**Tracked chassis for small teaching robots**

**Who needs it and why**
- University labs and training centres run fleets of small robots and pay for their own repairs. They need a bare tracked chassis that carries their own battery, controller and experiments.

**What it must do**
- Carry 4 kg, battery and controller included, with the load's centre of mass up to 30 mm above its mounting surface.
- Run at 0.15 m/s or more on the level, and turn on the spot.
- Climb carpeted or ribbed ramps of 30 degrees with full load.
- Get over a 20 mm board edge.
- Keep 15 mm of clearance between the tracks.

**Limits**
- Storage tray: 340 long, 270 wide, 145 mm high, without payload.
- Mass: 1.7 kg at most, without battery and controller.
- Supply: 12 V, 20 W when running. The labs' controllers have two motor outputs, each limited to 1 A.
- Use: indoors, on dusty floors, through dry winters and humid summers.

**What it mates with**
- The labs' payload frame: four M4 screws, 110 mm across by 60 mm along the chassis.
- Boards and battery holders of many sizes, on M3 screws.

**Repair**
- A lab technician replaces any worn or broken part with hand tools and is running again within 30 minutes.
- Spares are small and cheap. One broken piece must not scrap a whole track or drive.

**Volume and cost**
- 2,000 chassis a year.
- Parts and assembly below 95 euros each, with modest tooling.

**Our shop and suppliers**
- We assemble and test in house. Regular suppliers offer casting, printing, machining, welding, plastics and rubber moulding, sheet metal, extrusion, wire and headed parts, gears and coatings.

**Design reasoning**

**What a loaded ramp asks of the drive**

Chassis and payload together come to about 5.5 kg, or 54 N. On 30 degrees each track must pull 54 × 0.5 / 2 = 13.5 N. I choose a 9.7 mm track pitch and 17 sprocket teeth, so the pitch radius is 26.4 mm and the slope takes 0.36 N m. Rolling drag at 7% of the weight adds 0.05, which makes 0.41 N m.

Turning on the spot asks less. With a friction of 0.67 over 209 mm of ground contact, the scrubbing moment is 0.67 × 54 × 0.209 / 4 = 1.9 N m. Tracks 205 mm apart meet that with 9 N each, about 0.29 N m with drag.

A 37 mm gearmotor geared 80:1 gives 0.5 N m at 70 rpm and 0.65 A. One turn lays 17 × 9.7 = 165 mm, so the chassis runs at 0.19 m/s. Gearing the same motor for 160 rpm would leave 0.5 × 70 / 160 = 0.22 N m, too little for the ramp.

**Where the payload sits**

On a ramp the chassis would rear about its rear road wheels, 119 mm behind the middle ones. The motors already put the empty chassis' centre of mass about 59 mm behind the middle. With the payload frame at the deck's middle, the combined centre would lie about 64 mm back and 128 mm up, and it would tip near 23 degrees. I therefore put the four M4 holes around a point 5 mm ahead of the middle wheels. The combined centre moves to about 13 mm back, and tipping to atan(106 / 128), nearly 40 degrees.

Rear wheels only 90 mm back, with sprockets and motors 29 mm further forward, would bring tipping to atan(82 / 129), about 32 degrees. On a 30 degree ramp that is too little: a jerk at the start could throw 5.5 kg back onto whoever stands below. A start at a blow to full speed carries 0.5 × 5.5 × 0.19² = 0.10 J, and only part of it lifts the chassis. On that ramp the shorter ground run would tip with 0.01 J; the longer one takes 54 N × 2.3 mm = 0.12 J.

**An open frame the technician can reach into**

A folded tub would be stiffer, but it buries motors and nuts. I take two side plates and a flat deck, all 2 mm 5052 aluminium. Laser cutting needs no press tool, which suits 2,000 sets and the cost aim. Each plate has a flange for the deck and a small lug for the motor's plug, so it takes two bends.

The motors set the width. Each reaches 61.5 mm inward with its solder tabs. The plates' inner faces stand 155 mm apart, which leaves 32 mm between the tabs for the leads to bend upward.

The price of openness is flexibility. Each track carries 27 N, 24 mm outboard of the plate's middle, so 0.65 N m tries to splay each side. I estimate 2 mm of splay per track and 40 MPa in the sheet, both to be tested.

Floors are flat, so there is no suspension. Of three road wheels a side, the middle one stands 90 mm from the front one and 119 mm from the rear one. The idler is raised to 60 mm, and the track climbs to it at about 49 degrees, so a 20 mm edge meets a slope. Round lobes of 7.5 mm radius carry the road axles and leave 17.5 mm below.

**A track that is repaired one link at a time**

A rubber band track is simple, but one tear scraps it. I use 76 moulded PA6 links a side, joined by steel pins. At 304,000 links a year a multi-cavity mould spreads its cost well.

Wheels roll between two rows of guide horns with 1 mm clear on each side. A single central sprocket would need its tooth openings in the wheels' path, so two discs, 20 mm apart, run outside the horns.

Each 1.5 mm pin slides through both links. Only a 3 mm knurl under its head grips, by an estimated 100 N, so any pin opens the track.

Nylon swells in humid summers and the hinges wear. The top roller's axle therefore clamps in an upright slot, and the idler's has 2.5 mm of forward travel. Together they span 10.8 mm of track path. That is more than one pitch, so a track that outgrows the slots is set again with one link less. A spring tensioner would add pieces for an adjustment that is seldom made.

**Sprockets carried by the gearbox**

Both discs are laser cut from the same 2 mm sheet and tied by three bought posts. A brass hexagon hub drives the inner disc through its hexagonal hole and clamps the outer one with an M5 screw. Bar stock gives the hexagon without milling. A set screw bears on the shaft's flat.

The track pulls 25 mm out from the gearbox face: 0.5 / 0.0264 = 19 N at rated torque, and 30 N at the 0.8 N m that 1 A gives. An outboard bearing would relieve the gearbox's bushes, but each side would need a bracket round the sprocket, one more piece to pay for and to remove at a repair. I leave it out for now. Whether the bushes last is open: the motor's maker must state the side load they bear at 25 mm, and if it is less than these, the bracket and bearing must go in.

**Ten identical free wheels**

Road wheels, idlers and top rollers are one moulded PA6 wheel with a shielded 626 bearing, because a plain bore would wear in floor dust. An M6 × 40 screw clamps collar, inner ring, spacer and plate: 3 + 6 + 21.5 + 2 = 32.5 mm, which leaves 7.5 for the locknut, enough to reach into its nylon ring. Spacers and collars are turned aluminium. The lab stocks one wheel for all ten places.

**Leads and mounting**

Each motor has a 100 nF capacitor and one pair of leads to a keyed plug, held in the plate's lug under the rear of the deck. No lead crosses a moving joint. The deck has 23 slots for M3 screws. Its top stands about 5 mm above the highest track position, so a wide board may overhang.

**Building and mending it**

Deck, plates and the tie between their noses are joined on a flat table. Motors and plugs follow, then the sprockets, lined up with the wheels, and the wheels on their axles. Each track is pinned into a band on the bench, wrapped on with the roller down and the idler back, and closed with one pin. The roller then takes up the sag.

A broken link needs two pins and a slackened roller. A wheel comes off with its axle screw once the track is open. A motor is changed with its leads and plug, once the track is open and the sprocket is off, since the discs cover its screws.

**Check against the brief**

- Payload of 4 kg: strength and splay to be tested.
- Speed: met, 0.19 m/s.
- Turning: torque met, about 0.29 of 0.5 N m. The sideways scrub also bends the open frame; to be tested.
- Ramp: torque met, 0.41 of 0.5 N m. Tipping met by the sums above, at nearly 40 degrees, but only with the payload centred on the M4 holes. With its centre more than about 40 mm behind the middle wheels it would tip on the ramp, so the deck needs a mark for that limit, less a reserve for jerks; it isn't in the model yet. The climb is to be tested with full load, as is the friction of 0.58 that nylon cleats need.
- 20 mm edge: to be tested.
- Clearance: met, 17.5 mm.
- Size: met, 334 × 245 × 128 mm with the idler fully forward and over the deck screws.
- Mass: met, between 1.5 and 1.6 kg.
- Supply: met at rated torque only, 2 × 0.65 × 12 = 15.6 W. At the current limit it draws 24 W, which misses the 20 W. The labs must be asked to set 20 / 24 = 0.83 A a motor; that is not agreed yet. Without any current limit the gearbox is unprotected.
- Dust and humidity: shields and track adjustment provided; life to be tested.
- Payload frame and boards: met, by the M4 holes and M3 slots.
- Repair: hand tools met, if a wheel with its bearing and a motor with its leads are each stocked as one spare. A stripped gear costs the whole gearmotor, but not the sprocket; whether the labs take that as a small, cheap spare is still to be asked, with its price. 30 minutes to be tested.
- Cost: not costed. Parts, assembly and the moulds for link and wheel must be priced before release. Laser-cut sheet, one wheel for ten places, moulded links and no suspension serve it.

The weakest spot is the plate's nose at the idler. Reversing at the current limit, the track pulls the idler with about 55 N, which puts 1.3 N m into the nose; that is to be tested. Sideways I expect a nose alone to yield at about 20 N. A turn against a table leg can press harder. At the current limit the tracks turn the chassis with 30 × 0.205 = 6.2 N m, and scrubbing takes 1.9. The other 4.3 N m press the nose, 160 mm ahead of the ground run's middle, with 27 N. An 8 mm aluminium tie therefore joins the two noses behind the idlers. Both must then bend together, which takes about 2 × 20 = 40 N; that too is to be tested. It is still less than the loaded chassis weighs, so the chassis must be lifted by its deck.

design.py (build123d, millimetres) builds the pieces and their assembly, and ends with product, the parts list, where each made piece names the folder of its shop programs.

FILE: design.py
"""Tracked chassis with a raised deck. The nose points to -y, +x is its left side."""

import math
from cmath import phase, rect

from build123d import *


RIGHT, LEFT = SIDES = (-1, 1)
SIDE_NAMES = {RIGHT: "right", LEFT: "left"}
STANDING = (Align.CENTER, Align.CENTER, Align.MIN)
HANGING = (Align.CENTER, Align.CENTER, Align.MAX)

# Axes, as (y, z)
ROAD_Z = 25
# The rear wheels stand three links further from the middle than the front ones, or a loaded chassis could rear on a ramp.
REAR, MIDDLE, FRONT = ROAD_AXLES = [(y, ROAD_Z) for y in (119.1, 0, -90)]
IDLER = (-120, 60)  # at the rear end of its slot on a new track
ROLLER = (48.6, 92.5)  # set in its slot to take up the track's slack
SPROCKET = (156.6, 58.5)
AXLES = {"rear wheel": REAR, "middle wheel": MIDDLE, "front wheel": FRONT, "idler": IDLER, "top roller": ROLLER}

# Frame
SHEET = 2
BEND_R = 2
PLATE_X = 79.5  # outer face of a side plate
INSIDE_X = PLATE_X - SHEET
FLANGE_TOP = 122
BEND_Z = FLANGE_TOP - SHEET - BEND_R
FLANGE_W = 18
FLANGE_FRONT, FLANGE_REAR = -19, 156
RELIEF_W, RELIEF_DEPTH = 2, 1.5  # bend relief between flange and tail
M3_HOLE, M4_HOLE, M5_HOLE, M6_HOLE = 3.2, 4.5, 5.3, 6.4
LOBE_R, NOSE_R = 7.5, 10
# Centre and radius of each corner round the side plate; a hollow corner has a negative radius.
PLATE_CORNERS = [
    (*FRONT, LOBE_R), (-79.5, 18.5, -4), (-59, 20, -10), (-27, 20, -10), (-10.5, 18.5, -4),
    (*MIDDLE, LOBE_R), (10.5, 18.5, -4), (29, 20, -10), (93, 20, -10), (108.5, 18.5, -4),
    (*REAR, LOBE_R), (130, 17, -4), (165, 48, 12), (168, 71, 9),
    (126, 90, -5), (118, 95, -3), (118, 97.5, -3), (142, 100, -10),
    (160.5, 115, 5), (161, FLANGE_TOP - 4, 4), (FLANGE_FRONT + 1, FLANGE_TOP - 1, 1), (FLANGE_FRONT + 1, BEND_Z - 0.5, 1),
    (-15, 112, -3.5), (-37.5, 99, -5), (-92, 92, 2), (-117.5, 74, -4), (*IDLER, NOSE_R),
]
PLATE_WINDOWS = [
    [(-42.5, 57.5, 2), (8.5, 60.5, 5), (6, 69.5, 3), (-44.5, 67.5, 5)],
    [(63.5, 57.5, 2), (98, 60.5, 5), (95.5, 69.5, 3), (62, 67.5, 5)],
    [(-13, 99, 1.5), (3, 106, 8), (23, 110, 1.5), (1, 108.5, 3)],
]
OVAL_L, OVAL_W, OVAL_TILT, OVAL_Z = 12.5, 8.5, 15, 38
SLOT_LOW, SLOT_HIGH = 73, 94  # the top roller's slot
# The idler's slot takes up 4.1 of track as the nylon swells and wears. Both slots together span 10.8, more than a link,
# so a track that has outgrown them is set again with one link less.
IDLER_TRAVEL = 2.5  # forward, under the nut
SPARE_HOLES = [(24, 44), (-39, 87), (-70, 87), (-98, 78), (-66, 45.5), (-86, 46)]
TIE_AT = (-106.5, 69.5)  # the tie makes both noses bear a push from the side
TIE_D, TIE_THREAD_L = 8, 8
TAIL_HOLE = (161, 115)
SPARE_MOTOR = (78.5, 97.5)
BOSS_HOLE = 12.3
SMALL_MOTOR_HOLE, SMALL_MOTOR_STEP = 3, 17  # face of a 25 mm gearmotor
OTHER_MOTOR_HOLES = [(-11.8, 0.7), (11.8, 0.7), (0, -19.8)]
DECK_W, DECK_FRONT, DECK_REAR, DECK_R = 157, -46, 178, 8
DECK_SCREW_X, DECK_SCREW_YS = 69, (149, -8.5)
DECK_OPENINGS = [(47, 40, 22, 4), (-18, 26, 22, 10), (149, 24, 10, 4)]  # y, width, length, corner radius
DECK_CORNER_HOLE = (65, -33)
MOUNT_SLOT_W = 3.4  # M3 slots for the buyer's boards and battery
LENGTH_SLOTS = [  # x, from y, to y
    (-47, 15, 38), (-35, -2, 52), (-1, 16, 28), (6, 0, 21), (13, 10, 28),
    (-35, 68, 103), (-21, 69, 84), (-14, 69, 84), (1, 73, 86), (8, 72, 98), (15, 72, 98), (28, 69, 84), (35, 69, 84), (57, 69, 84)]
CROSS_SLOTS = [(110, -45, 45), (63, -45, 45), (13, -28, -8), (-12, -45, -18), (-12, 18, 45)]  # y, from x, to x
EDGE_SLOTS = [(4, 52), (60, 108)]  # from y, to y; in line with the deck screws, through deck and flange
PAYLOAD_Y, PAYLOAD_HOLES = -5, (110, 60)  # four M4 holes centre the payload over the middle road wheel

# Gearmotor, 37 mm class: six M3 on a 31 circle with the shaft between two of them, boss 12, D shaft 6 x 15
# Geared 80:1 it gives 0.19 m/s, and its rated torque at 0.65 A. With the payload, turning on the spot asks 0.29 N m and a slope of 30 degrees 0.41.
MOTOR_RPM, RATED_NM, PEAK_NM = 70, 0.5, 0.8  # the peak at 1 A, half the stall current
GEARBOX_D, GEARBOX_L = 37, 24
CAN_D, CAN_L = 33, 31.5
END_BUSH_D, END_BUSH_L = 10, 2.5
SHAFT_OFFSET = 7
MOTOR_CIRCLE, MOTOR_THREAD_L = 31, 4  # screws enter 3, short of the gears
BOSS_D, BOSS_H = 12, 6
SHAFT_D, SHAFT_L, SHAFT_PLAY = 6, 15, 0.02
FLAT, FLAT_L = 5.5, 12
FACE_PLATE_T, SEAM = 3, 0.4  # the gearbox's face plate and the seam behind it
SLEEVE_SCREW_D, SLEEVE_SCREW_AT, SLEEVE_SCREW_ANGLE = 3.8, 10.5, 20  # two countersunk M2 screws hold the gearbox's sleeve
TAB_STEP, TAB_W, TAB_T, TAB_L = 22, 3, 0.5, 6  # solder tabs
MOTOR_BACK = GEARBOX_L + CAN_L
MOTOR_HOLES = [(MOTOR_CIRCLE / 2 * math.cos(a), MOTOR_CIRCLE / 2 * math.sin(a) - SHAFT_OFFSET) for a in map(math.radians, range(0, 360, 60))]

# Wheel and axle; ball bearing 626
BEARING_BORE, BEARING_D, BEARING_W, INNER_RING_D = 6, 19, 6, 10.2
SHIELD_D, SHIELD_DEPTH, SHIELD_BEAD = 16.6, 0.3, 0.7
WHEEL_D, WHEEL_W, WHEEL_WALL, WHEEL_EDGE = 38, 10, 2, 0.5
SEAT_GRIP = 0.2  # press fit of the bearing, 1% of strain in the nylon
BEAD_H, BEAD_OVER, BEAD_LAND = 0.5, 0.3, 0.2  # the bearing snaps in behind a bead
SHOULDER_D, WHEEL_HOLE = 17, 11
POCKETS, POCKET_R, POCKET_W, POCKET_ARC = 6, 14.3, 4, 36
DRAFT = 1
SPACER_D, SPACER_L = 10, 21.5
COLLAR_D, COLLAR_L = 9.5, 3
SLEEVE_BORE, SLEEVE_EDGE = 6.2, 0.3
BEARING_X = PLATE_X + SPACER_L  # its inner face
COLLAR_X = BEARING_X + BEARING_W
WHEEL_X = COLLAR_X + BEAD_H  # its outer face
TRACK_X = WHEEL_X - WHEEL_W / 2

# Track link: x across, y from its own pin to the next, z toward the tread
LINKS, PITCH, TRACK_W = 76, 9.7, 40
KNUCKLE_R, LINK_GAP = 2, 0.3
LINK_LEAD = 0.3  # lead-in on the knuckles' noses and at the outer mouths of the pin holes
PIN_KNUCKLES = [(0, 5.6), (7.65, 2.9), (14.6, 3.4)]  # middle and width, to each side
FREE_KNUCKLES = [(4.5, 2.8), (11, 3.2)]
HINGE_W, FREE_W = (2 * middle + width for middle, width in (PIN_KNUCKLES[-1], FREE_KNUCKLES[-1]))
WEB_FROM, WEB_TO = KNUCKLE_R + LINK_GAP, PITCH - KNUCKLE_R - LINK_GAP
EDGE_L, RIM_T, RIM_H = 6.6, 0.9, 1.2
CLEAT_W, CLEAT_T, CLEAT_H, CLEAT_DRAFT = 31, 1.8, 4, 1.5
NOTCHES, NOTCH_STEP, NOTCH_W, NOTCH_DEPTH, NOTCH_SLANT = 6, 4.6, 1, 0.5, 30
RIB_XS, RIB_T, RIB_H, RIB_R = (0, 4.5, 8.6, 13.4), 1, 3, 4
HORN_X, HORN_H, HORN_FOOT, HORN_TIP = 7, 6, (2, 4.6), (1.2, 2.6)  # 1 clear of each side of a wheel, which may toe 3 degrees
TOOTH_WINDOW_W = 3.8
PIN_D, PIN_HEAD_D, PIN_HEAD_H = 1.5, 2.6, 0.7
PIN_POINT_D, PIN_POINT_L = 0.9, 1.2  # finds a hole that lies 0.3 aside; each knuckle guides it to the next within 0.15
PIN_HOLE, PIN_FREE_HOLE = 1.55, 1.75  # the shank slides through both
FREE_HOLE_AT = PITCH - 0.12  # set back by its play, so that a taut track has the sprocket's pitch
LINK_HOLES = [(0, PIN_HOLE, HINGE_W), (FREE_HOLE_AT, PIN_FREE_HOLE, FREE_W)]  # y, diameter, length
KNURL_D, KNURL_L, KNURL_LEAD = 1.7, 3, 0.3  # only the knurl under the head grips: about 100 N put any pin in or out
FOLD_IN, FOLD_OUT = 47, 98  # how far a hinge folds: inward the horns meet, outward the treads

# Sprocket
TEETH = 17
PITCH_R = PITCH / 2 / math.sin(math.pi / TEETH)
ROOT_R, TIP_R = 23.8, 27
TOOTH_FOOT, TOOTH_TIP, TOOTH_R = 3.3, 1.8, 0.5
TOOTH_AT = 3.5  # middle of a tooth in the middle of its play, from the pin of the link that it drives
WINDOW_R, WINDOW_CHORD, WINDOW_CORNER = 19.8, 10, 1.7
POST_R, POST_L, POST_AF = 13.5, 20, 5.5
INDEX_R, INDEX_D = 20.5, 1.6
OUTER_DISC_X, INNER_DISC_X = TRACK_X + POST_L / 2, TRACK_X - POST_L / 2 - SHEET
HUB_AF, HUB_L, HUB_PLAY, HUB_EDGE = 15, 28, 0.3, 0.5
HUB_BORE_L, SET_SCREW_AT, SET_SCREW_L = 15, 11, 5  # the hub can be set 1 each way along the shaft
HUB_THREAD, SET_THREAD = 5, 4
HUB_X = OUTER_DISC_X - HUB_L

# Wiring
LEAD_D, LEAD_BEND = 1.7, 9
# Micro-Fit 3.0 plug, two pins, with panel ears, and its cut-out
PLUG_W, PLUG_H, PLUG_L, PLUG_STEP, PLUG_DEPTH = 3.85, 6.85, 17, 3, 7
PLUG_SEAT, STOP_W, STOP_T = 6.5, 10, 1.5  # from the leads' end to the panel, which the stop bears on
EAR_SPAN, EAR_W, EAR_T, EAR_L, EAR_BARB = 7.7, 3.8, 0.8, 8, 0.5
LATCH_W, LATCH_H = 1.8, 1.4
CUT_OUT_PLAY = 0.2
# The plug sits in a lug that is bent down from the flange's tail, its mouth to the rear
LUG_W, LUG_ROOT, LUG_BOTTOM = 16, 16, 102
LUG_X, LUG_Y = FLANGE_W + LUG_W / 2, FLANGE_REAR + BEND_R  # from the plate's outer face; its front face
PLUG_Z = 110
CAPACITOR_D, CAPACITOR_T, CAPACITOR_LEG = 5, 2.4, 0.5

# Fasteners: thread, pitch, head diameter, key; across flats, hexagon's height and whole height of the nylon-insert nuts
SOCKET_HEADS = {3: (0.5, 5.5, 2.5), 4: (0.7, 7, 3), 5: (0.8, 8.5, 4), 6: (1, 10, 5)}
NUTS = {4: (7, 3.2, 5), 6: (10, 5.2, 7)}


def unit(vector):
    return vector / abs(vector)


def outline(corners):
    """A face whose straight edges run tangent from corner arc to corner arc, anticlockwise."""
    arcs = [(complex(u, v), r) for u, v, r in corners]
    sides = []
    for (a, ra), (b, rb) in zip(arcs, arcs[1:] + arcs[:1]):
        out = -1j * unit(b - a) * rect(1, math.asin((ra - rb) / abs(b - a)))
        sides.append([(p.real, p.imag) for p in (a + ra * out, b + rb * out)])
    with BuildSketch(mode=Mode.PRIVATE) as shape:
        with BuildLine():
            for (start, end), (onward, _) in zip(sides, sides[1:] + sides[:1]):
                side = Line(start, end)
                TangentArc(end, onward, tangent=side % 1)
        make_face()
    return shape.sketch


def plate_web():
    """The upright part of a side plate, in (y, z)."""
    with BuildSketch(mode=Mode.PRIVATE) as web:
        add(outline(PLATE_CORNERS))
        with Locations((FLANGE_REAR + RELIEF_W, BEND_Z)):
            Rectangle(200, 10, align=(Align.MAX, Align.MIN), mode=Mode.SUBTRACT)
        with Locations((FLANGE_REAR + RELIEF_W / 2, BEND_Z)):
            SlotOverall(2 * RELIEF_DEPTH, RELIEF_W, rotation=90, mode=Mode.SUBTRACT)
        for window in PLATE_WINDOWS:
            add(outline(window), mode=Mode.SUBTRACT)
        with Locations(*ROAD_AXLES):
            Circle(M6_HOLE / 2, mode=Mode.SUBTRACT)
        with Locations((IDLER[0] - IDLER_TRAVEL / 2, IDLER[1])):
            SlotCenterToCenter(IDLER_TRAVEL, M6_HOLE, mode=Mode.SUBTRACT)
        with Locations((ROLLER[0], (SLOT_LOW + SLOT_HIGH) / 2)):
            SlotCenterToCenter(SLOT_HIGH - SLOT_LOW, M6_HOLE, rotation=90, mode=Mode.SUBTRACT)
        with Locations(*[(y, OVAL_Z) for y, _ in ROAD_AXLES]):
            SlotOverall(OVAL_L, OVAL_W, rotation=OVAL_TILT, mode=Mode.SUBTRACT)
        with Locations(*SPARE_HOLES, TIE_AT, TAIL_HOLE):
            Circle(M3_HOLE / 2, mode=Mode.SUBTRACT)
        with Locations(Location(SPROCKET, -90), Location(SPARE_MOTOR)):
            Circle(BOSS_HOLE / 2, mode=Mode.SUBTRACT)
            with Locations(*MOTOR_HOLES, *OTHER_MOTOR_HOLES):
                Circle(M3_HOLE / 2, mode=Mode.SUBTRACT)
            with GridLocations(0, SMALL_MOTOR_STEP, 1, 2):
                Circle(SMALL_MOTOR_HOLE / 2, mode=Mode.SUBTRACT)
    return web.sketch


def quarter_bend(align):
    """The section of a right-angled bend, about its centre."""
    with BuildSketch(mode=Mode.PRIVATE) as bend:
        Circle(SHEET + BEND_R)
        Circle(BEND_R, mode=Mode.SUBTRACT)
        Rectangle(SHEET + BEND_R, SHEET + BEND_R, align=align, mode=Mode.INTERSECT)
    return bend.sketch


def mount_slots(slots):
    """Slots along y, each (x, from y, to y)."""
    with BuildSketch(mode=Mode.PRIVATE) as pattern:
        for x, start, end in slots:
            with Locations((x, (start + end) / 2)):
                SlotOverall(end - start, MOUNT_SLOT_W, rotation=90)
    return pattern.sketch


def plug_cut_out():
    """Passes the plug's body, its ears along x and its latch toward -y."""
    with BuildSketch(mode=Mode.PRIVATE) as cut_out:
        Rectangle(PLUG_W + 2 * CUT_OUT_PLAY, PLUG_H + CUT_OUT_PLAY)
        Rectangle(EAR_SPAN + CUT_OUT_PLAY, EAR_W + CUT_OUT_PLAY)
        Rectangle(LATCH_W + CUT_OUT_PLAY, PLUG_H / 2 + LATCH_H + CUT_OUT_PLAY, align=(Align.CENTER, Align.MAX))
    return cut_out.sketch


def make_right_plate():
    """Outer face on x = 0; the flange turns inward."""
    screw_x = PLATE_X - DECK_SCREW_X
    with BuildPart() as plate:
        with BuildSketch(Plane.YZ):
            add(plate_web())
        extrude(amount=SHEET, dir=(1, 0, 0))
        with BuildSketch(Plane.XZ.offset(-FLANGE_REAR)):
            with Locations((SHEET + BEND_R, BEND_Z)):
                add(quarter_bend((Align.MAX, Align.MIN)))
        extrude(amount=FLANGE_REAR - FLANGE_FRONT)
        with BuildSketch(Plane.XY.offset(FLANGE_TOP)) as flange:
            with Locations((FLANGE_W, FLANGE_REAR)):
                Rectangle(FLANGE_W - SHEET - BEND_R, FLANGE_REAR - FLANGE_FRONT, align=Align.MAX)
                Rectangle(LUG_W, LUG_ROOT, align=(Align.MIN, Align.MAX))
            fillet([v for v in flange.vertices() if v.X > screw_x and v.Y < FLANGE_REAR - 1], SHEET)
            with Locations(*[(screw_x, y) for y in DECK_SCREW_YS]):
                Circle(M4_HOLE / 2, mode=Mode.SUBTRACT)
            add(mount_slots([(screw_x, *ends) for ends in EDGE_SLOTS]), mode=Mode.SUBTRACT)
        extrude(amount=SHEET, dir=(0, 0, -1))
        with BuildSketch(Plane.YZ.offset(FLANGE_W)):  # the plug's lug
            with Locations((FLANGE_REAR, BEND_Z)):
                add(quarter_bend(Align.MIN))
        extrude(amount=LUG_W, dir=(1, 0, 0))
        with BuildSketch(Plane.XZ.offset(-LUG_Y)) as lug:
            with Locations((LUG_X, BEND_Z)):
                Rectangle(LUG_W, BEND_Z - LUG_BOTTOM, align=(Align.CENTER, Align.MAX))
            fillet(lug.vertices().group_by(Axis.Y)[0], SHEET)
            with Locations((LUG_X, PLUG_Z)):
                add(plug_cut_out(), mode=Mode.SUBTRACT)
        extrude(amount=SHEET, dir=(0, 1, 0))
    return plate.part


def make_left_plate():
    with BuildPart() as plate:
        add(mirror(make_right_plate(), Plane.YZ, mode=Mode.PRIVATE))
    return plate.part


def make_deck():
    with BuildPart() as deck:
        with BuildSketch():
            with Locations((0, (DECK_FRONT + DECK_REAR) / 2)):
                RectangleRounded(DECK_W, DECK_REAR - DECK_FRONT, DECK_R)
            for y, width, length, corner in DECK_OPENINGS:
                with Locations((0, y)):
                    RectangleRounded(width, length, corner, mode=Mode.SUBTRACT)
            with Locations(*[(s * DECK_SCREW_X, y) for s in SIDES for y in DECK_SCREW_YS]):
                Circle(M4_HOLE / 2, mode=Mode.SUBTRACT)
            with Locations(*[(s * DECK_CORNER_HOLE[0], DECK_CORNER_HOLE[1]) for s in SIDES]):
                Circle(M4_HOLE / 2, mode=Mode.SUBTRACT)
            with Locations((0, PAYLOAD_Y)), GridLocations(*PAYLOAD_HOLES, 2, 2):
                Circle(M4_HOLE / 2, mode=Mode.SUBTRACT)
            add(mount_slots([*LENGTH_SLOTS, *((s * DECK_SCREW_X, *ends) for s in SIDES for ends in EDGE_SLOTS)]), mode=Mode.SUBTRACT)
            for y, start, end in CROSS_SLOTS:
                with Locations(((start + end) / 2, y)):
                    SlotOverall(end - start, MOUNT_SLOT_W, mode=Mode.SUBTRACT)
        extrude(amount=SHEET)
    return deck.part


def sprocket_blank():
    """What both discs share. A tooth, a post and the index hole lie on +y."""
    flank = (TOOTH_FOOT - TOOTH_TIP) / 2 / (TIP_R - ROOT_R)
    with BuildSketch(mode=Mode.PRIVATE) as window:
        Circle(WINDOW_R)
        with Locations((WINDOW_CHORD, 0)):
            Rectangle(WINDOW_R, 2 * WINDOW_R, align=(Align.MIN, Align.CENTER), mode=Mode.INTERSECT)
        fillet([v for v in window.vertices() if abs(v.Y) > 1], WINDOW_CORNER)
    with BuildSketch(mode=Mode.PRIVATE) as tooth:
        foot = TOOTH_FOOT / 2 + flank
        Polygon((ROOT_R - 1, -foot), (TIP_R, -TOOTH_TIP / 2), (TIP_R, TOOTH_TIP / 2), (ROOT_R - 1, foot), align=None)
        fillet(tooth.vertices().group_by(Axis.X)[-1], TOOTH_R)
    with BuildSketch(mode=Mode.PRIVATE) as disc:
        with Locations(Rot(0, 0, 90)):
            Circle(ROOT_R)
        with PolarLocations(0, TEETH, 90):
            add(tooth.sketch)
        fillet([v for v in disc.vertices() if abs(math.hypot(v.X, v.Y) - ROOT_R) < 0.01], TOOTH_R)
        with PolarLocations(0, 3, -90):
            add(window.sketch, mode=Mode.SUBTRACT)
        with PolarLocations(POST_R, 3, 90):
            Circle(M3_HOLE / 2, mode=Mode.SUBTRACT)
        with Locations((0, INDEX_R)):
            Circle(INDEX_D / 2, mode=Mode.SUBTRACT)
    return disc.sketch


def make_outer_disc():
    with BuildPart() as disc:
        with BuildSketch():
            add(sprocket_blank())
            Circle(M5_HOLE / 2, mode=Mode.SUBTRACT)
        extrude(amount=SHEET)
    return disc.part


def make_inner_disc():
    with BuildPart() as disc:
        with BuildSketch():
            add(sprocket_blank())
            RegularPolygon((HUB_AF + HUB_PLAY) / 2, 6, major_radius=False, mode=Mode.SUBTRACT)  # driven by the hub's hexagon
        extrude(amount=SHEET)
    return disc.part


def make_hub():
    """Shaft end on z = 0."""
    face, bore, thread = HUB_AF / 2 - HUB_EDGE, SHAFT_D / 2, HUB_THREAD / 2
    with BuildPart() as hub:
        with BuildSketch(Plane.XZ):
            Polygon(
                (bore + HUB_EDGE, 0), (face, 0), (face + HUB_L / 2, HUB_L / 2), (face, HUB_L),
                (thread, HUB_L), (thread, HUB_BORE_L), (bore, HUB_BORE_L), (bore, HUB_EDGE), align=None)
        revolve(axis=Axis.Z)
        with BuildSketch():
            RegularPolygon(HUB_AF / 2, 6, major_radius=False)
        extrude(amount=HUB_L, mode=Mode.INTERSECT)
        with BuildSketch(Plane.XZ):
            with Locations((0, SET_SCREW_AT)):
                Circle(SET_THREAD / 2)
        extrude(amount=HUB_AF, mode=Mode.SUBTRACT)
    return hub.part


def wheel_pockets():
    with BuildSketch(mode=Mode.PRIVATE) as pockets:
        for k in range(POCKETS):
            with BuildLine(mode=Mode.PRIVATE):
                middle = CenterArc((0, 0), POCKET_R, k * 360 / POCKETS, POCKET_ARC)
            SlotArc(middle, POCKET_W)
    return pockets.sketch


def make_wheel():
    """Outer face on z = 0, closed back below."""
    lean, depth, rim = math.tan(math.radians(DRAFT)), WHEEL_W - WHEEL_WALL, WHEEL_D / 2
    seat, back_rim = (BEARING_D - SEAT_GRIP) / 2, rim - (WHEEL_W - 2 * WHEEL_EDGE) * lean
    bead, shoulder = BEARING_D / 2 - BEAD_OVER, BEAD_H + BEARING_W
    with BuildPart() as wheel:
        with BuildSketch(Plane.XZ):
            Polygon(
                (BEARING_D / 2, 0), (bead, BEAD_LAND - BEAD_H), (bead, -BEAD_H), (seat, bead - seat - BEAD_H), (seat, -shoulder), (SHOULDER_D / 2, -shoulder),
                (SHOULDER_D / 2 - (depth - shoulder) * lean, -depth), (WHEEL_HOLE / 2, -depth), (WHEEL_HOLE / 2 - WHEEL_WALL * lean, -WHEEL_W),
                (back_rim - WHEEL_EDGE, -WHEEL_W), (back_rim, WHEEL_EDGE - WHEEL_W), (rim, -WHEEL_EDGE), (rim - WHEEL_EDGE, 0), align=None)
        revolve(axis=Axis.Z)
        extrude(wheel_pockets(), amount=-depth, taper=DRAFT, mode=Mode.SUBTRACT)
        floors = wheel.faces().filter_by(Plane.XY).filter_by_position(Axis.Z, -depth - 0.1, -depth + 0.1)
        fillet([edge for floor in floors for edge in floor.outer_wire().edges()], WHEEL_EDGE)
    return wheel.part


def sleeve(diameter, length):
    with BuildPart() as part:
        Cylinder(diameter / 2, length, align=STANDING)
        Hole(SLEEVE_BORE / 2)
        chamfer(part.edges().filter_by(GeomType.CIRCLE), SLEEVE_EDGE)
    return part.part


def make_axle_spacer():
    return sleeve(SPACER_D, SPACER_L)


def make_axle_collar():
    return sleeve(COLLAR_D, COLLAR_L)


def make_nose_tie():
    """Its middle on z = 0, an M3 thread in each end."""
    with BuildPart() as tie:
        Cylinder(TIE_D / 2, 2 * INSIDE_X)
        chamfer(tie.edges().filter_by(GeomType.CIRCLE), SLEEVE_EDGE)
        with Locations((0, 0, -INSIDE_X), (0, 0, INSIDE_X)):
            Cylinder(1.5, 2 * TIE_THREAD_L, mode=Mode.SUBTRACT)
    return tie.part


def both_sides(xs):
    return sorted({s * x for x in xs for s in SIDES})


def chamfered_section(radius, width, end_radius):
    """Half a section, about the x axis, of a cylinder whose ends run at 45 degrees to end_radius."""
    half, edge = width / 2, abs(end_radius - radius)
    with BuildSketch(mode=Mode.PRIVATE) as section:
        Polygon((-half, 0), (half, 0), (half, end_radius), (half - edge, radius), (edge - half, radius), (-half, end_radius), align=None)
    return section.sketch


def make_track_link():
    """Its own pin lies on the x axis, the next link's at y = PITCH; the wheels roll on z = -KNUCKLE_R."""
    cleat_front, cleat_middle = WEB_TO - CLEAT_T, WEB_TO - CLEAT_T / 2
    with BuildSketch(mode=Mode.PRIVATE) as web:
        with Locations((0, PITCH / 2)):
            Rectangle(TRACK_W, EDGE_L)
        with Locations((0, 0)):
            Rectangle(HINGE_W, 2 * WEB_FROM, mode=Mode.SUBTRACT)
        with Locations((0, PITCH)):
            Rectangle(HINGE_W + 2 * LINK_GAP, 2 * WEB_FROM, mode=Mode.SUBTRACT)
        with Locations(*[(x, cleat_front) for x in both_sides([(POST_L + SHEET) / 2])]):
            Rectangle(TOOTH_WINDOW_W, cleat_front, align=(Align.CENTER, Align.MAX), mode=Mode.SUBTRACT)
    with BuildPart() as link:
        extrude(web.sketch, amount=KNUCKLE_R, dir=(0, 0, -1))
        with BuildSketch():  # rims of the two edge tabs
            add(web.sketch)
            with Locations((0, PITCH / 2)):
                Rectangle(TRACK_W - 2 * RIM_T, EDGE_L - 2 * RIM_T, mode=Mode.SUBTRACT)
                Rectangle(HINGE_W, PITCH, mode=Mode.SUBTRACT)
            with Locations((0, PITCH)):
                Rectangle(HINGE_W + 2 * LINK_GAP, PITCH, mode=Mode.SUBTRACT)
        extrude(amount=RIM_H, dir=(0, 0, 1))
        for y, root, top, knuckles in ((0, WEB_FROM, RIM_H, PIN_KNUCKLES), (PITCH, cleat_middle, KNUCKLE_R, FREE_KNUCKLES)):
            for middle, width in knuckles:
                with BuildSketch():
                    with Locations(*[(x, y) for x in both_sides([middle])]):
                        add(chamfered_section(KNUCKLE_R, width, KNUCKLE_R - LINK_LEAD))
                revolve(axis=Axis((0, y, 0), (1, 0, 0)))
                with BuildSketch(*[Plane.YZ.offset(x - width / 2) for x in both_sides([middle])]):
                    with Locations(((y + root) / 2, top)):
                        Rectangle(abs(root - y), top + KNUCKLE_R, align=(Align.CENTER, Align.MAX))
                extrude(amount=width)
        with BuildSketch():  # cleat, with its chevron notches
            with Locations((0, cleat_middle)):
                Rectangle(CLEAT_W, CLEAT_T)
        extrude(amount=CLEAT_H, taper=CLEAT_DRAFT)
        with BuildSketch(Plane.XY.offset(CLEAT_H)):
            for k in range(NOTCHES):
                x = (k - (NOTCHES - 1) / 2) * NOTCH_STEP
                with Locations((x, cleat_middle)):
                    Rectangle(NOTCH_W, 2 * CLEAT_T, rotation=math.copysign(NOTCH_SLANT, x))
        extrude(amount=-NOTCH_DEPTH, mode=Mode.SUBTRACT)
        with BuildSketch(*[Plane.YZ.offset(x - RIB_T / 2) for x in both_sides(RIB_XS)]):  # ribs that back the cleat
            with BuildLine():
                Polyline((cleat_front, RIB_H), (cleat_middle, RIB_H), (cleat_middle, 0), (WEB_FROM, 0), (WEB_FROM, RIM_H))
                RadiusArc((WEB_FROM, RIM_H), (cleat_front, RIB_H), -RIB_R)
            make_face()
        extrude(amount=RIB_T, dir=(1, 0, 0))
        for x in both_sides([HORN_X]):  # guide horns
            for z, size in ((-KNUCKLE_R, HORN_FOOT), (-KNUCKLE_R - HORN_H, HORN_TIP)):
                with BuildSketch(Plane(origin=(x, PITCH / 2, z))):
                    Rectangle(*size)
            loft(ruled=True)
        for y, hole, length in LINK_HOLES:
            with BuildSketch():
                with Locations((0, y)):
                    add(chamfered_section(hole / 2, length, hole / 2 + LINK_LEAD))
            revolve(axis=Axis((0, y, 0), (1, 0, 0)), mode=Mode.SUBTRACT)
    return link.part


def pin_shank():
    """(r, z) from the point to the head. The straight knurl is drawn smooth, over its crests"""
    return [(0, -HINGE_W), (PIN_POINT_D / 2, -HINGE_W), (PIN_D / 2, PIN_POINT_L - HINGE_W),
            (PIN_D / 2, -KNURL_L - KNURL_LEAD), (KNURL_D / 2, -KNURL_L), (KNURL_D / 2, 0)]


def make_track_pin():
    """The head bears on z = 0."""
    with BuildPart() as pin:
        with BuildSketch(Plane.XZ):
            Polygon(*pin_shank(), (0, 0), align=None)
        revolve(axis=Axis.Z)
        Cylinder(PIN_HEAD_D / 2, PIN_HEAD_H, align=STANDING)
        fillet(pin.edges().sort_by(Axis.Z)[-1], PIN_HEAD_H / 2)
    return pin.part


def make_gearmotor():
    """Face on z = 0, shaft on the z axis, the gearbox's middle toward -y."""
    with BuildPart() as motor:
        with Locations((0, -SHAFT_OFFSET)):
            Cylinder(GEARBOX_D / 2, GEARBOX_L, align=HANGING)
            chamfer(motor.edges().filter_by(GeomType.CIRCLE), 0.5)
            with Locations((0, 0, -FACE_PLATE_T)):
                Cylinder(GEARBOX_D, SEAM, mode=Mode.SUBTRACT)
                Cylinder(GEARBOX_D / 2 - SEAM, SEAM)
            with Locations((0, 0, -SLEEVE_SCREW_AT)), PolarLocations(GEARBOX_D / 2, 2, SLEEVE_SCREW_ANGLE - 90), Locations(Rot(0, 90, 0)):
                Cylinder(SLEEVE_SCREW_D / 2, 2 * SEAM, mode=Mode.SUBTRACT)
                Box(SLEEVE_SCREW_D / 2, SEAM, 6 * SEAM, mode=Mode.SUBTRACT)
                Box(SEAM, SLEEVE_SCREW_D / 2, 6 * SEAM, mode=Mode.SUBTRACT)
            Cylinder(CAN_D / 2, MOTOR_BACK, align=HANGING)
            fillet(motor.edges().filter_by(GeomType.CIRCLE).sort_by(Axis.Z)[0], 1.5)
            Cylinder(END_BUSH_D / 2, MOTOR_BACK + END_BUSH_L, align=HANGING)
            with GridLocations(TAB_STEP, 0, 2, 1):
                Box(TAB_T, TAB_W, MOTOR_BACK + TAB_L, align=HANGING)
        with Locations(*MOTOR_HOLES):
            Cylinder(1.5, MOTOR_THREAD_L, align=HANGING, mode=Mode.SUBTRACT)
        Cylinder(BOSS_D / 2, BOSS_H, align=STANDING)
        chamfer(motor.edges().sort_by(Axis.Z)[-1], 0.5)
        Cylinder(SHAFT_D / 2 + SHAFT_PLAY, 2 * BOSS_H, mode=Mode.SUBTRACT)
    return motor.part


def make_motor_shaft():
    """The flat looks toward -y."""
    tip = BOSS_H + SHAFT_L
    with BuildPart() as shaft:
        with Locations((0, 0, tip)):
            Cylinder((SHAFT_D - SHAFT_PLAY) / 2, tip + BOSS_H - 0.1, align=HANGING)
        chamfer(shaft.edges().sort_by(Axis.Z)[-1], 0.5)
        with Locations((0, SHAFT_D / 2 - FLAT, tip)):
            Box(SHAFT_D, SHAFT_D, FLAT_L, align=(Align.CENTER, Align.MAX, Align.MAX), mode=Mode.SUBTRACT)
    return shaft.part


def make_inner_ring():
    with BuildPart() as ring:
        Cylinder(INNER_RING_D / 2, BEARING_W, align=STANDING)
        Hole(BEARING_BORE / 2)
    return ring.part


def make_outer_ring():
    # Balls, cage and the two shields, each rolled in at its rim, are one solid with this ring
    with BuildPart() as ring:
        Cylinder(BEARING_D / 2, BEARING_W, align=STANDING)
        chamfer(ring.edges().filter_by(GeomType.CIRCLE), 0.3)
        with Locations((0, 0, 0), (0, 0, BEARING_W)):
            Cylinder(SHIELD_D / 2, 4 * SHIELD_DEPTH, mode=Mode.SUBTRACT)
        with Locations((0, 0, SHIELD_DEPTH)):
            Cylinder(SHIELD_D / 2 - SHIELD_BEAD, BEARING_W - 2 * SHIELD_DEPTH, align=STANDING)
        Hole(INNER_RING_D / 2 + 0.03)
    return ring.part


def make_socket_screw(thread, length):
    pitch, head, key = SOCKET_HEADS[thread]
    with BuildPart() as screw:
        Cylinder(head / 2, thread, align=STANDING)
        chamfer(screw.edges().sort_by(Axis.Z)[-1], head / 20)
        Cylinder(thread / 2, length, align=HANGING)
        chamfer(screw.edges().sort_by(Axis.Z)[0], 0.6 * pitch)
        with BuildSketch(Plane.XY.offset(thread)):
            RegularPolygon(key / 2, 6, major_radius=False)
        extrude(amount=-0.55 * thread, mode=Mode.SUBTRACT)
    return screw.part


def make_pan_screw(length):
    """ISO 7045 M3."""
    with BuildPart() as screw:
        Cylinder(2.8, 2.4, align=STANDING)
        fillet(screw.edges().sort_by(Axis.Z)[-1], 1.3)
        Cylinder(1.5, length, align=HANGING)
        chamfer(screw.edges().sort_by(Axis.Z)[0], 0.3)
        with BuildSketch(Plane.XY.offset(2.4)):
            Rectangle(2.8, 0.7)
            Rectangle(0.7, 2.8)
        extrude(amount=-1.4, mode=Mode.SUBTRACT)
    return screw.part


def make_set_screw():
    """ISO 4026 M4."""
    with BuildPart() as screw:
        Cylinder(SET_THREAD / 2, SET_SCREW_L, align=HANGING)
        chamfer(screw.edges().sort_by(Axis.Z)[0], 0.45)
        with BuildSketch():
            RegularPolygon(1, 6, major_radius=False)
        extrude(amount=-2, mode=Mode.SUBTRACT)
    return screw.part


def hexagon(thread, flats, height):
    with BuildPart() as part:
        Cylinder(0.59 * flats, height, align=STANDING)
        chamfer(part.edges().filter_by(GeomType.CIRCLE), 0.08 * flats)
        with BuildSketch():
            RegularPolygon(flats / 2, 6, major_radius=False, rotation=30)
        extrude(amount=height, mode=Mode.INTERSECT)
        Hole(thread / 2)
    return part.part


def make_nut(thread):
    """ISO 10511."""
    flats, hexagon_h, height = NUTS[thread]
    with BuildPart() as nut:
        add(hexagon(thread, flats, hexagon_h))
        with Locations((0, 0, hexagon_h)):
            Cylinder(0.47 * flats, height - hexagon_h, align=STANDING)
        fillet(nut.edges().sort_by(Axis.Z)[-1], 0.07 * flats)
        Hole(thread / 2)
    return nut.part


def make_post():
    return hexagon(3, POST_AF, POST_L)


def make_capacitor():
    """Ceramic disc; its legs reach along x to the motor's tabs, and their bent ends are soldered across these."""
    reach = (TAB_STEP - TAB_T) / 2
    with BuildPart() as capacitor:
        with Locations((0, CAPACITOR_D / 4)):
            Cylinder(CAPACITOR_D / 2, CAPACITOR_T)
        fillet(capacitor.edges().filter_by(GeomType.CIRCLE), CAPACITOR_T / 3)
        Cylinder(CAPACITOR_LEG / 2, 2 * reach - CAPACITOR_LEG, rotation=(0, 90, 0))
        with GridLocations(2 * reach - CAPACITOR_LEG, 0, 2, 1):
            Box(CAPACITOR_LEG, TAB_W, 2 * CAPACITOR_LEG)
    return capacitor.part


def make_motor_plug():
    """The leads enter at z = 0. Two ears snap through the panel, a rib keys the mouth and a ramp takes the mate's latch."""
    ear, catch, root = EAR_SPAN / 2, PLUG_SEAT + SHEET + CUT_OUT_PLAY / 2, PLUG_SEAT + EAR_L
    with BuildPart() as plug:
        Box(PLUG_W, PLUG_H, PLUG_L, align=STANDING)
        with Locations((0, 0, PLUG_SEAT)):
            Box(STOP_W, EAR_W, STOP_T, align=HANGING)
        with BuildSketch(Plane.XZ):
            Polygon(
                (ear - EAR_T, PLUG_SEAT + EAR_BARB), (ear, PLUG_SEAT + EAR_BARB), (ear, catch), (ear + EAR_BARB, catch), (ear, catch + SHEET),
                (ear, root), (PLUG_W / 2, root + SHEET), (PLUG_W / 2, root - EAR_T), (ear - EAR_T, root - EAR_T), align=None)
            mirror(about=Plane.YZ)
        extrude(amount=EAR_W / 2, both=True)
        with BuildSketch(Plane.XY.offset(PLUG_L)):
            with GridLocations(0, PLUG_STEP, 1, 2):
                Rectangle(2.5, 2.5)
                Rectangle(0.64, 0.64, mode=Mode.SUBTRACT)
            with Locations((PLUG_STEP / 4, PLUG_STEP / 4)):
                Rectangle(1, 1, align=(Align.MIN, Align.MAX), mode=Mode.SUBTRACT)
        extrude(amount=-PLUG_DEPTH, mode=Mode.SUBTRACT)
        with BuildSketch(Plane.YZ):
            Polygon((-PLUG_H / 2, PLUG_L - 1), (-PLUG_H / 2 - LATCH_H, PLUG_L - 4), (-PLUG_H / 2, PLUG_L - 4), align=None)
        extrude(amount=LATCH_W / 2, both=True)
    return plug.part


# The track's path. Points are complex, y + iz; links count clockwise: forward along the ground, back along the top.
RIDE_R = WHEEL_D / 2 + KNUCKLE_R  # from an axle to the middle of a link on its wheel
WRAP_R = math.hypot(RIDE_R, PITCH / 2)  # and to that link's pins


def heading(pin, centre, radius, hand):
    """The step to the next pin, toward the circle of a wheel's pins or round it; hand is 1 with the wheel on the right."""
    reach = complex(*centre) - pin
    far = abs(reach)
    if far > math.hypot(radius, PITCH):
        aside = math.asin(radius / far)
    else:
        aside = max(math.acos((far**2 + PITCH**2 - radius**2) / (2 * far * PITCH)), math.asin(min(RIDE_R / far, 1)))
    return PITCH * unit(reach) * rect(1, hand * aside)


def wrap(pins, wheels, hand):
    """Adds links round each wheel until the way to the next one is free."""
    for wheel, onward in zip(wheels, wheels[1:]):
        while hand * phase((step := heading(pins[-1], *wheel, hand)) / heading(pins[-1], *onward, hand)) > 0:
            pins.append(pins[-1] + step)


def sagging(start, end, links):
    """The pins between two pins of the upper run, on a shallow arc."""
    low, high = 0, 0.2
    for _ in range(40):
        kink = (low + high) / 2
        low, high = (kink, high) if PITCH * math.sin(links * kink / 2) / math.sin(kink / 2) > abs(end - start) else (low, kink)
    steps = [PITCH * unit(end - start) * rect(1, (k - (links - 1) / 2) * kink) for k in range(links)]
    return [start + sum(steps[:k]) for k in range(1, links)]


GROUND_PIN_Y = -83  # the links are numbered from this pin, at the front of the ground run
TURN_RUN = TEETH * PITCH  # track laid down by one turn of the sprocket


def track_pins(run=0, idler_at=IDLER, roller_at=ROLLER):
    """All pins of a track that has been driven forward by run."""
    first_y = GROUND_PIN_Y + run
    rear, front, idler, roller = ((at, WRAP_R) for at in (REAR, FRONT, idler_at, roller_at))
    sprocket = (SPROCKET, PITCH_R)
    ahead, behind = ([complex(first_y + way * k * PITCH, ROAD_Z - RIDE_R) for k in range(math.ceil(way * (last_y - first_y) / PITCH) + 1)] for way, last_y in ((-1, FRONT[0]), (1, REAR[0])))
    wrap(ahead, [front, idler, roller], 1)
    wrap(behind, [rear, sprocket, roller, idler], -1)
    while True:
        span = sagging(ahead[-1], behind[-1], LINKS + 2 - len(ahead) - len(behind))
        if phase((span[0] - ahead[-1]) / (step := heading(ahead[-1], *idler, 1))) < 0:
            ahead.append(ahead[-1] + step)
        elif phase((span[-1] - behind[-1]) / (step := heading(behind[-1], *roller, -1))) > 0:
            behind.append(behind[-1] + step)
        else:
            return ahead + span + behind[:0:-1]


def signed(angle):
    return (angle + 180) % 360 - 180


def link_angles(pins):
    return [math.degrees(phase(b - a)) for a, b in zip(pins, pins[1:] + pins[:1])]


def tooth_angle(pins, near):
    """Direction from +y of the sprocket tooth that lies closest to the direction near."""
    k = max(range(LINKS - 1), key=lambda k: pins[k].real)
    angle = math.degrees(phase(pins[k] + TOOTH_AT * unit(pins[k + 1] - pins[k]) - complex(*SPROCKET)))
    return angle + 360 / TEETH * round((near - angle) * TEETH / 360)


PINS = track_pins()
SPROCKET_ANGLE = tooth_angle(PINS, 180)


def hinge_pose(side, pins):
    """The values of one track's hinges when it lies on these pins."""
    turns = [now - drawn for now, drawn in zip(link_angles(pins), link_angles(PINS))]
    return {f"{SIDE_NAMES[side]} hinge {k + 1}": round(signed(turns[k] - turns[k - 1]), 3) for k in range(1, LINKS)}


def track_pose(side, run):
    """The values of one side's sprocket, idler, top roller and hinges when its track has been driven forward by run."""
    pose = {"sprocket": 360 * run / TURN_RUN}
    pose |= {name: math.degrees(run / RIDE_R) for name, at in AXLES.items() if at not in ROAD_AXLES}
    return {f"{SIDE_NAMES[side]} {name}": round(value, 3) for name, value in pose.items()} | hinge_pose(side, track_pins(run))


def outboard(side, x, at, turn=0):
    """A place on the axis at (y, z), x out from the middle, its z pointing outboard."""
    return Pos(side * x, *at) * Rot(turn, 0, 0) * Rot(0, 90 * side, 0)


def on_axles(x):
    return [outboard(s, x, at) for s in SIDES for at in AXLES.values()]


def on_sprockets(x):
    return [outboard(s, x, SPROCKET, SPROCKET_ANGLE) for s in SIDES]

if __name__ == "__main__":
    FLIP = Rot(0, 180, 0)
    motors = [outboard(s, INSIDE_X, SPROCKET) for s in SIDES]
    used_holes = {RIGHT: MOTOR_HOLES[0::2], LEFT: MOTOR_HOLES[1::2]}
    posts = list(PolarLocations(POST_R, 3, 90))
    deck_screws = [(s * DECK_SCREW_X, y) for s in SIDES for y in DECK_SCREW_YS]
    hinges = [((p.real, p.imag), angle) for p, angle in zip(PINS, link_angles(PINS))]
    wheel, inner_ring, outer_ring, spacer, collar = make_wheel(), make_inner_ring(), make_outer_ring(), make_axle_spacer(), make_axle_collar()
    gearmotor, shaft, hub, inner_disc, outer_disc, post = make_gearmotor(), make_motor_shaft(), make_hub(), make_inner_disc(), make_outer_disc(), make_post()
    link, pin, set_screw, motor_screw, tie_screw = make_track_link(), make_track_pin(), make_set_screw(), make_pan_screw(5), make_pan_screw(8)
    post_screw, deck_screw, hub_screw, axle_screw = (make_socket_screw(*size) for size in ((3, 8), (4, 10), (5, 10), (6, 40)))
    deck_nut, axle_nut, capacitor, plug = make_nut(4), make_nut(6), make_capacitor(), make_motor_plug()
    plugs = [Vector(s * (PLATE_X - LUG_X), LUG_Y - PLUG_SEAT, PLUG_Z) for s in SIDES]

    assembly = Compound(children=[
        Pos(RIGHT * PLATE_X, 0, 0) * make_right_plate(),  # Right plate-1
        Pos(LEFT * PLATE_X, 0, 0) * make_left_plate(),  # Left plate-1
        Pos(0, 0, FLANGE_TOP) * make_deck(),  # Deck-1
        Pos(0, *TIE_AT) * Rot(0, 90, 0) * make_nose_tie(),  # Nose tie-1
        *[outboard(s, PLATE_X, TIE_AT) * tie_screw for s in SIDES],  # Tie screw
        *[Pos(*at, FLANGE_TOP + SHEET) * deck_screw for at in deck_screws],  # Deck screw
        *[Pos(*at, FLANGE_TOP - SHEET) * FLIP * deck_nut for at in deck_screws],  # Deck nut
        *[place * gearmotor for place in motors],  # Gearmotor
        *[place * Pos(*at, SHEET) * motor_screw for s, place in zip(SIDES, motors) for at in used_holes[s]],  # Motor screw
        *[place * shaft for place in on_sprockets(INSIDE_X)],  # Motor shaft
        *[place * hub for place in on_sprockets(HUB_X)],  # Hub
        *[place * Pos(0, SHAFT_D / 2 - FLAT - SET_SCREW_L, SET_SCREW_AT) * Rot(90, 0, 0) * set_screw for place in on_sprockets(HUB_X)],  # Set screw
        *[place * inner_disc for place in on_sprockets(INNER_DISC_X)],  # Inner disc
        *[place * outer_disc for place in on_sprockets(OUTER_DISC_X)],  # Outer disc
        *[place * at * post for place in on_sprockets(INNER_DISC_X + SHEET) for at in posts],  # Post
        *[place * at * end * post_screw for place in on_sprockets(INNER_DISC_X) for end in (FLIP, Pos(0, 0, POST_L + 2 * SHEET)) for at in posts],  # Post screw
        *[place * hub_screw for place in on_sprockets(OUTER_DISC_X + SHEET)],  # Hub screw
        *[place * wheel for place in on_axles(WHEEL_X)],  # Wheel
        *[place * outer_ring for place in on_axles(BEARING_X)],  # Bearing outer ring
        *[place * inner_ring for place in on_axles(BEARING_X)],  # Bearing inner ring
        *[place * spacer for place in on_axles(PLATE_X)],  # Axle spacer
        *[place * collar for place in on_axles(COLLAR_X)],  # Axle collar
        *[place * axle_screw for place in on_axles(COLLAR_X + COLLAR_L)],  # Axle screw
        *[place * FLIP * axle_nut for place in on_axles(INSIDE_X)],  # Axle nut
        *[Pos(s * TRACK_X, *at) * Rot(angle, 0, 0) * link for s in SIDES for at, angle in hinges],  # Track link
        *[outboard(s, TRACK_X + HINGE_W / 2, at) * pin for s in SIDES for at, _ in hinges],  # Track pin
        *[place * Pos(0, -SHAFT_OFFSET, -MOTOR_BACK - TAB_L + CAPACITOR_T / 2) * capacitor for place in motors],  # Capacitor
        *[Pos(at) * Rot(90, 180, 0) * plug for at in plugs],  # Motor plug
    ])

    def copies(piece, count, lot=0):
        return [f"{piece}-{lot * count + k + 1}" for k in range(count)]

    X, AHEAD, BACK, UP, DOWN = [1, 0, 0], [0, -1, 0], [0, 1, 0], [0, 0, 1], [0, 0, -1]
    bodies, joints, loops, couples, joins, drives = {"frame": []}, [], [], [], [], []
    order = [
        {"put": ["Deck-1"]},
        {"put": ["Right plate-1", "Left plate-1"], "from": DOWN, "travel": 20},
        {"put": copies("Deck screw", 4), "from": UP, "travel": 15},
        {"put": copies("Deck nut", 4), "from": DOWN, "travel": 10},
        {"put": ["Nose tie-1"], "from": AHEAD, "travel": 30},
        *[{"put": [f"Tie screw-{k}"], "from": [s, 0, 0], "travel": 10} for k, s in enumerate(SIDES, 1)],
    ]
    for lot, (s, side) in enumerate(SIDE_NAMES.items()):
        out, inward = [s, 0, 0], [-s, 0, 0]
        plate = f"{side.title()} plate-1"
        motor, motor_shaft, own_hub, inner, outer, end_screw, grub, suppressor, own_plug = (
            f"{piece}-{lot + 1}" for piece in ("Gearmotor", "Motor shaft", "Hub", "Inner disc", "Outer disc", "Hub screw", "Set screw", "Capacitor", "Motor plug"))
        own_posts, post_screws = copies("Post", 3, lot), copies("Post screw", 6, lot)

        # Drive: gearmotor, D shaft, set screw, hexagon hub, two discs.
        # The motor, set, hub, post and tie screws go in with threadlocker, which is not listed
        sprocket = f"{side} sprocket"
        bodies[sprocket] = [motor_shaft, own_hub, grub, inner, outer, end_screw, *own_posts, *post_screws]
        joints.append({"name": sprocket, "type": "hinge", "on": "frame", "moves": sprocket, "at": [s * PLATE_X, *SPROCKET], "axis": X})
        drives.append({"joint": sprocket, "by": [motor, motor_shaft], "rated": RATED_NM, "peak": PEAK_NM, "speed": 6 * MOTOR_RPM})
        joins += [[suppressor, motor, "solder"], [own_plug, plate, "snap"]]
        key_way = -rect(1, math.radians(SPROCKET_ANGLE))
        order += [
            {"group": f"{side} motor", "steps": [{"put": [motor, motor_shaft]}, {"put": [suppressor], "from": inward, "travel": 10}]},
            {"put": [f"@{side} motor"], "path": [[-s * (BOSS_H + SHAFT_L + 1), 0, 0], [0, 60, 0]]},
            {"put": copies("Motor screw", 3, lot), "from": out, "travel": 10},
            {"put": [own_plug], "from": AHEAD, "travel": 15},
            {"group": sprocket, "steps": [
                {"put": [outer]},
                {"put": [*own_posts, own_hub], "from": inward, "travel": 10},
                {"put": [*post_screws[3:], end_screw], "from": out, "travel": 15},
                {"put": [inner], "from": inward, "travel": 15},
                {"put": post_screws[:3], "from": inward, "travel": 15}]},
            {"put": [f"@{sprocket}"], "from": out, "travel": 25},
            {"put": [grub], "from": [0, key_way.real, key_way.imag], "travel": 30},
        ]

        # Five free wheels on clamped axles. Those of the idler and the top roller are clamped anywhere in their slots,
        # and draw the track's sag out as they go.
        lowered, raised, advanced = (ROLLER[0], SLOT_LOW), (ROLLER[0], SLOT_HIGH), (IDLER[0] - IDLER_TRAVEL, IDLER[1])
        tensioners = {
            ROLLER: {"name": f"{side} tensioner", "axis": UP, "range": [SLOT_LOW - ROLLER[1], SLOT_HIGH - ROLLER[1]],
                     "after": hinge_pose(s, track_pins(roller_at=raised))},
            IDLER: {"name": f"{side} idler tensioner", "axis": AHEAD, "range": [0, IDLER_TRAVEL],
                    "after": {f"{side} tensioner": SLOT_LOW - ROLLER[1]} | hinge_pose(s, track_pins(idler_at=advanced, roller_at=lowered))}}
        for k, (name, at) in enumerate(AXLES.items(), len(AXLES) * lot + 1):
            name, carrier = f"{side} {name}", "frame"
            if at in tensioners:
                carrier = tensioners[at]["name"]
                bodies[carrier] = [f"{piece}-{k}" for piece in ("Axle screw", "Axle collar", "Bearing inner ring", "Axle spacer", "Axle nut")]
                joints.append({**tensioners[at], "type": "slide", "on": "frame", "moves": carrier, "at": [s * PLATE_X, *at], "holds_by": [f"Axle nut-{k}", plate]})
            bodies[name] = [f"Wheel-{k}", f"Bearing outer ring-{k}"]
            joints.append({"name": name, "type": "hinge", "on": carrier, "moves": name, "at": [s * (BEARING_X + BEARING_W / 2), *at], "axis": X})
            joins += [[*bodies[name], "press"], [*bodies[name], "snap"]]
            order += [
                {"group": name, "steps": [
                    {"put": [f"Wheel-{k}"]},
                    {"put": [f"Bearing outer ring-{k}", f"Bearing inner ring-{k}"], "from": out, "travel": 10},
                    {"put": [f"Axle collar-{k}"], "from": out, "travel": 10},
                    {"put": [f"Axle screw-{k}"], "from": out, "travel": 45},
                    {"put": [f"Axle spacer-{k}"], "from": inward, "travel": 35}]},
                {"put": [f"@{name}"], "from": out, "travel": 15},
                {"put": [f"Axle nut-{k}"], "from": inward, "travel": 10},
            ]

        track, names = f"{side} track", [f"{side} link {k + 1}" for k in range(LINKS)]
        own_links, own_pins = copies("Track link", LINKS, lot), copies("Track pin", LINKS, lot)
        in_mesh = own_links[max(range(LINKS), key=lambda k: PINS[k].real)]
        joints.append({"name": track, "type": "slide", "on": "frame", "moves": names[0], "at": [s * TRACK_X, *hinges[0][0]], "axis": BACK, "range": [0, TURN_RUN]})
        couples.append({"follows": track, "drive": sprocket, "ratio": TURN_RUN / 360, "between": [in_mesh, outer]})
        for k, (name, at) in enumerate(AXLES.items(), len(AXLES) * lot + 1):
            if at in ROAD_AXLES:  # the road wheels roll on the ground run
                under = own_links[min(range(LINKS), key=lambda n: abs((PINS[n] + PINS[(n + 1) % LINKS]) / 2 - complex(at[0], at[1] - RIDE_R)))]
                couples.append({"follows": f"{side} {name}", "drive": track, "friction": True, "between": [f"Wheel-{k}", under]})
        for k, (at, angle) in enumerate(hinges):
            bodies[names[k]] = [own_links[k], own_pins[k]]
            joins.append([own_pins[k], own_links[k], "press"])
            order.append({"put": [own_links[k]], "from": [0, -math.sin(math.radians(angle)), math.cos(math.radians(angle))], "travel": 12})
            at, fold = [s * TRACK_X, *at], signed(angle - hinges[k - 1][1])
            if k == 0:
                loops.append({"between": [names[-1], names[0]], "at": at, "axis": X})
            else:
                joints.append({"name": f"{side} hinge {k + 1}", "type": "hinge", "on": names[k - 1], "moves": names[k], "at": at, "axis": X,
                               "range": [round(-FOLD_IN - fold, 1), round(FOLD_OUT - fold, 1)], "limp": True})
                order.append({"put": [own_pins[k]], "from": out, "travel": 40})
        order.append({"put": [own_pins[0]], "from": out, "travel": 40})

    # One rail: 12 V, 1.3 A at the rated torque and 2 A at the peak. Its source, fuse, stop switch and two H-bridges are the buyer's
    # controller, which must limit each motor to 1 A: the peak torque is that of this current, and it spares the gearbox's bushes.
    # Each motor comes with its own plug (5 A a pin), on a red and a black lead of 0.5 mm2 soldered to its tabs, with 100 nF across them.
    # There is no brake, encoder or sensor. The leads' bared ends and crimps are not drawn
    cables = []
    for s, plug_at in zip(SIDES, plugs):
        for level, colour in ((1, "red"), (-1, "black")):
            tab = Vector(s * (INSIDE_X - MOTOR_BACK - TAB_L), SPROCKET[0] - SHAFT_OFFSET, SPROCKET[1] + level * TAB_STEP / 2)
            entry = plug_at + Vector(0, 0, level * PLUG_STEP / 2)
            rise_x = tab.X - s * (LEAD_BEND - level * PLUG_STEP / 2)
            cables.append({"d": LEAD_D, "finish": f"{colour} plastic", "through": [
                ["frame", list(tab), [-s, 0, 0]],
                ["frame", [rise_x, tab.Y, tab.Z + LEAD_BEND], UP],
                ["frame", [rise_x, tab.Y, SPROCKET[1] + TAB_STEP], UP],
                ["frame", [plug_at.X / 2, entry.Y - 2 * LEAD_BEND + level * PLUG_STEP / 2, entry.Z], [s, 0, 0]],
                ["frame", list(entry), BACK]]})

    LINK_STEPS, STEP_SECONDS = 4, 0.045
    steps = [*range(TEETH * LINK_STEPS), *range(TEETH * LINK_STEPS, -1, -1)]
    poses = [{"roll": round(run, 3)} | track_pose(RIGHT, run) | track_pose(LEFT, run) for run in (PITCH * step / LINK_STEPS for step in steps)]
    show = [{"move": {name: value for name, value in pose.items() if value != last[name]}, "seconds": STEP_SECONDS, "steady": True}
            for last, pose in zip(poses, poses[1:])]

    SHEET_METAL = {"material": "aluminium 5052-H32", "finish": "#eaa818 anodised aluminium"}
    GEARMOTOR = f"gear motor 37 x 58 mm, 12 V, 80:1, {MOTOR_RPM} rpm, {RATED_NM} N m"
    product = {
        "name": "Tracked chassis with raised deck",
        "yearly": 2000,
        "pieces": {
            "Right plate": {"folder": "right_plate", **SHEET_METAL},
            "Left plate": {"folder": "left_plate", **SHEET_METAL},
            "Deck": {"folder": "deck", **SHEET_METAL},
            "Inner disc": {"folder": "inner_disc", **SHEET_METAL},
            "Outer disc": {"folder": "outer_disc", **SHEET_METAL},
            "Hub": {"folder": "hub", "material": "brass C360", "finish": "brass"},
            "Wheel": {"folder": "wheel", "material": "PA6", "finish": "black plastic"},
            "Axle spacer": {"folder": "axle_spacer", "material": "aluminium 6061-T6", "finish": "#1c1c20 anodised aluminium"},
            "Axle collar": {"folder": "axle_collar", "material": "aluminium 6061-T6", "finish": "aluminium"},
            "Nose tie": {"folder": "nose_tie", "material": "aluminium 6061-T6", "finish": "aluminium"},
            "Track link": {"folder": "track_link", "material": "PA6", "finish": "black plastic"},
            "Track pin": {"folder": "track_pin", "material": "cold-heading steel C10C", "finish": "zinc steel"},
            "Gearmotor": {"bought": GEARMOTOR, "material": "steel", "finish": "zinc steel", "grams": 158,
                          "threads": [{"male": False, "d": 3, "pitch": 0.5, "from": [*at, 0], "to": [*at, -MOTOR_THREAD_L]} for at in MOTOR_HOLES]},
            "Motor shaft": {"bought": GEARMOTOR, "material": "steel", "finish": "steel", "grams": 7},
            "Bearing outer ring": {"bought": "BEARING 626", "finish": "steel"},
            "Bearing inner ring": {"bought": "BEARING 626", "finish": "steel"},
            "Post": {"bought": "hexagon standoff M3 x 20, female-female, 5.5 across flats, brass", "material": "brass", "finish": "brass", "grams": 3.52,
                     "threads": [{"male": False, "d": 3, "pitch": 0.5, "from": [0, 0, z], "to": [0, 0, POST_L / 2]} for z in (0, POST_L)]},
            **{name: {"bought": size, "finish": "zinc steel"} for name, size in {
                "Post screw": "ISO4762 M3x8", "Hub screw": "ISO4762 M5x10", "Motor screw": "ISO7045 M3x5", "Tie screw": "ISO7045 M3x8",
                "Deck screw": "ISO4762 M4x10", "Deck nut": "ISO10511 M4", "Axle screw": "ISO4762 M6x40", "Axle nut": "ISO7040 M6"}.items()},
            "Set screw": {"bought": "ISO4026 M4x5"},
            "Capacitor": {"bought": "ceramic disc capacitor 100 nF 50 V", "material": "ceramic", "finish": "#c98a3c plastic", "grams": 0.2},
            "Motor plug": {"bought": "Micro-Fit 3.0 plug with panel ears, 2 pins, keyed, 5 A", "material": "PA6", "finish": "black plastic", "grams": 0.8},
        },
        "bodies": bodies,
        "joins": joins,
        "joints": joints,
        "loops": loops,
        "couples": couples,
        "drives": drives,
        "cables": cables,
        "order": order,
        "rolls": {"along": AHEAD, "wheels": []},  # it stands on its tracks; no wheel meets the floor
        "show": show,
        "tools": [{"on": "Deck-1", "at": [0, PAYLOAD_Y, FLANGE_TOP + SHEET], "payload_kg": 4}],
        "carries": [{"on": ["Deck-1"], "newtons": 40}],
        "spec": {"size": [330, 240, 120], "grams": 1550, "volts": 12, "watts": 20},
    }
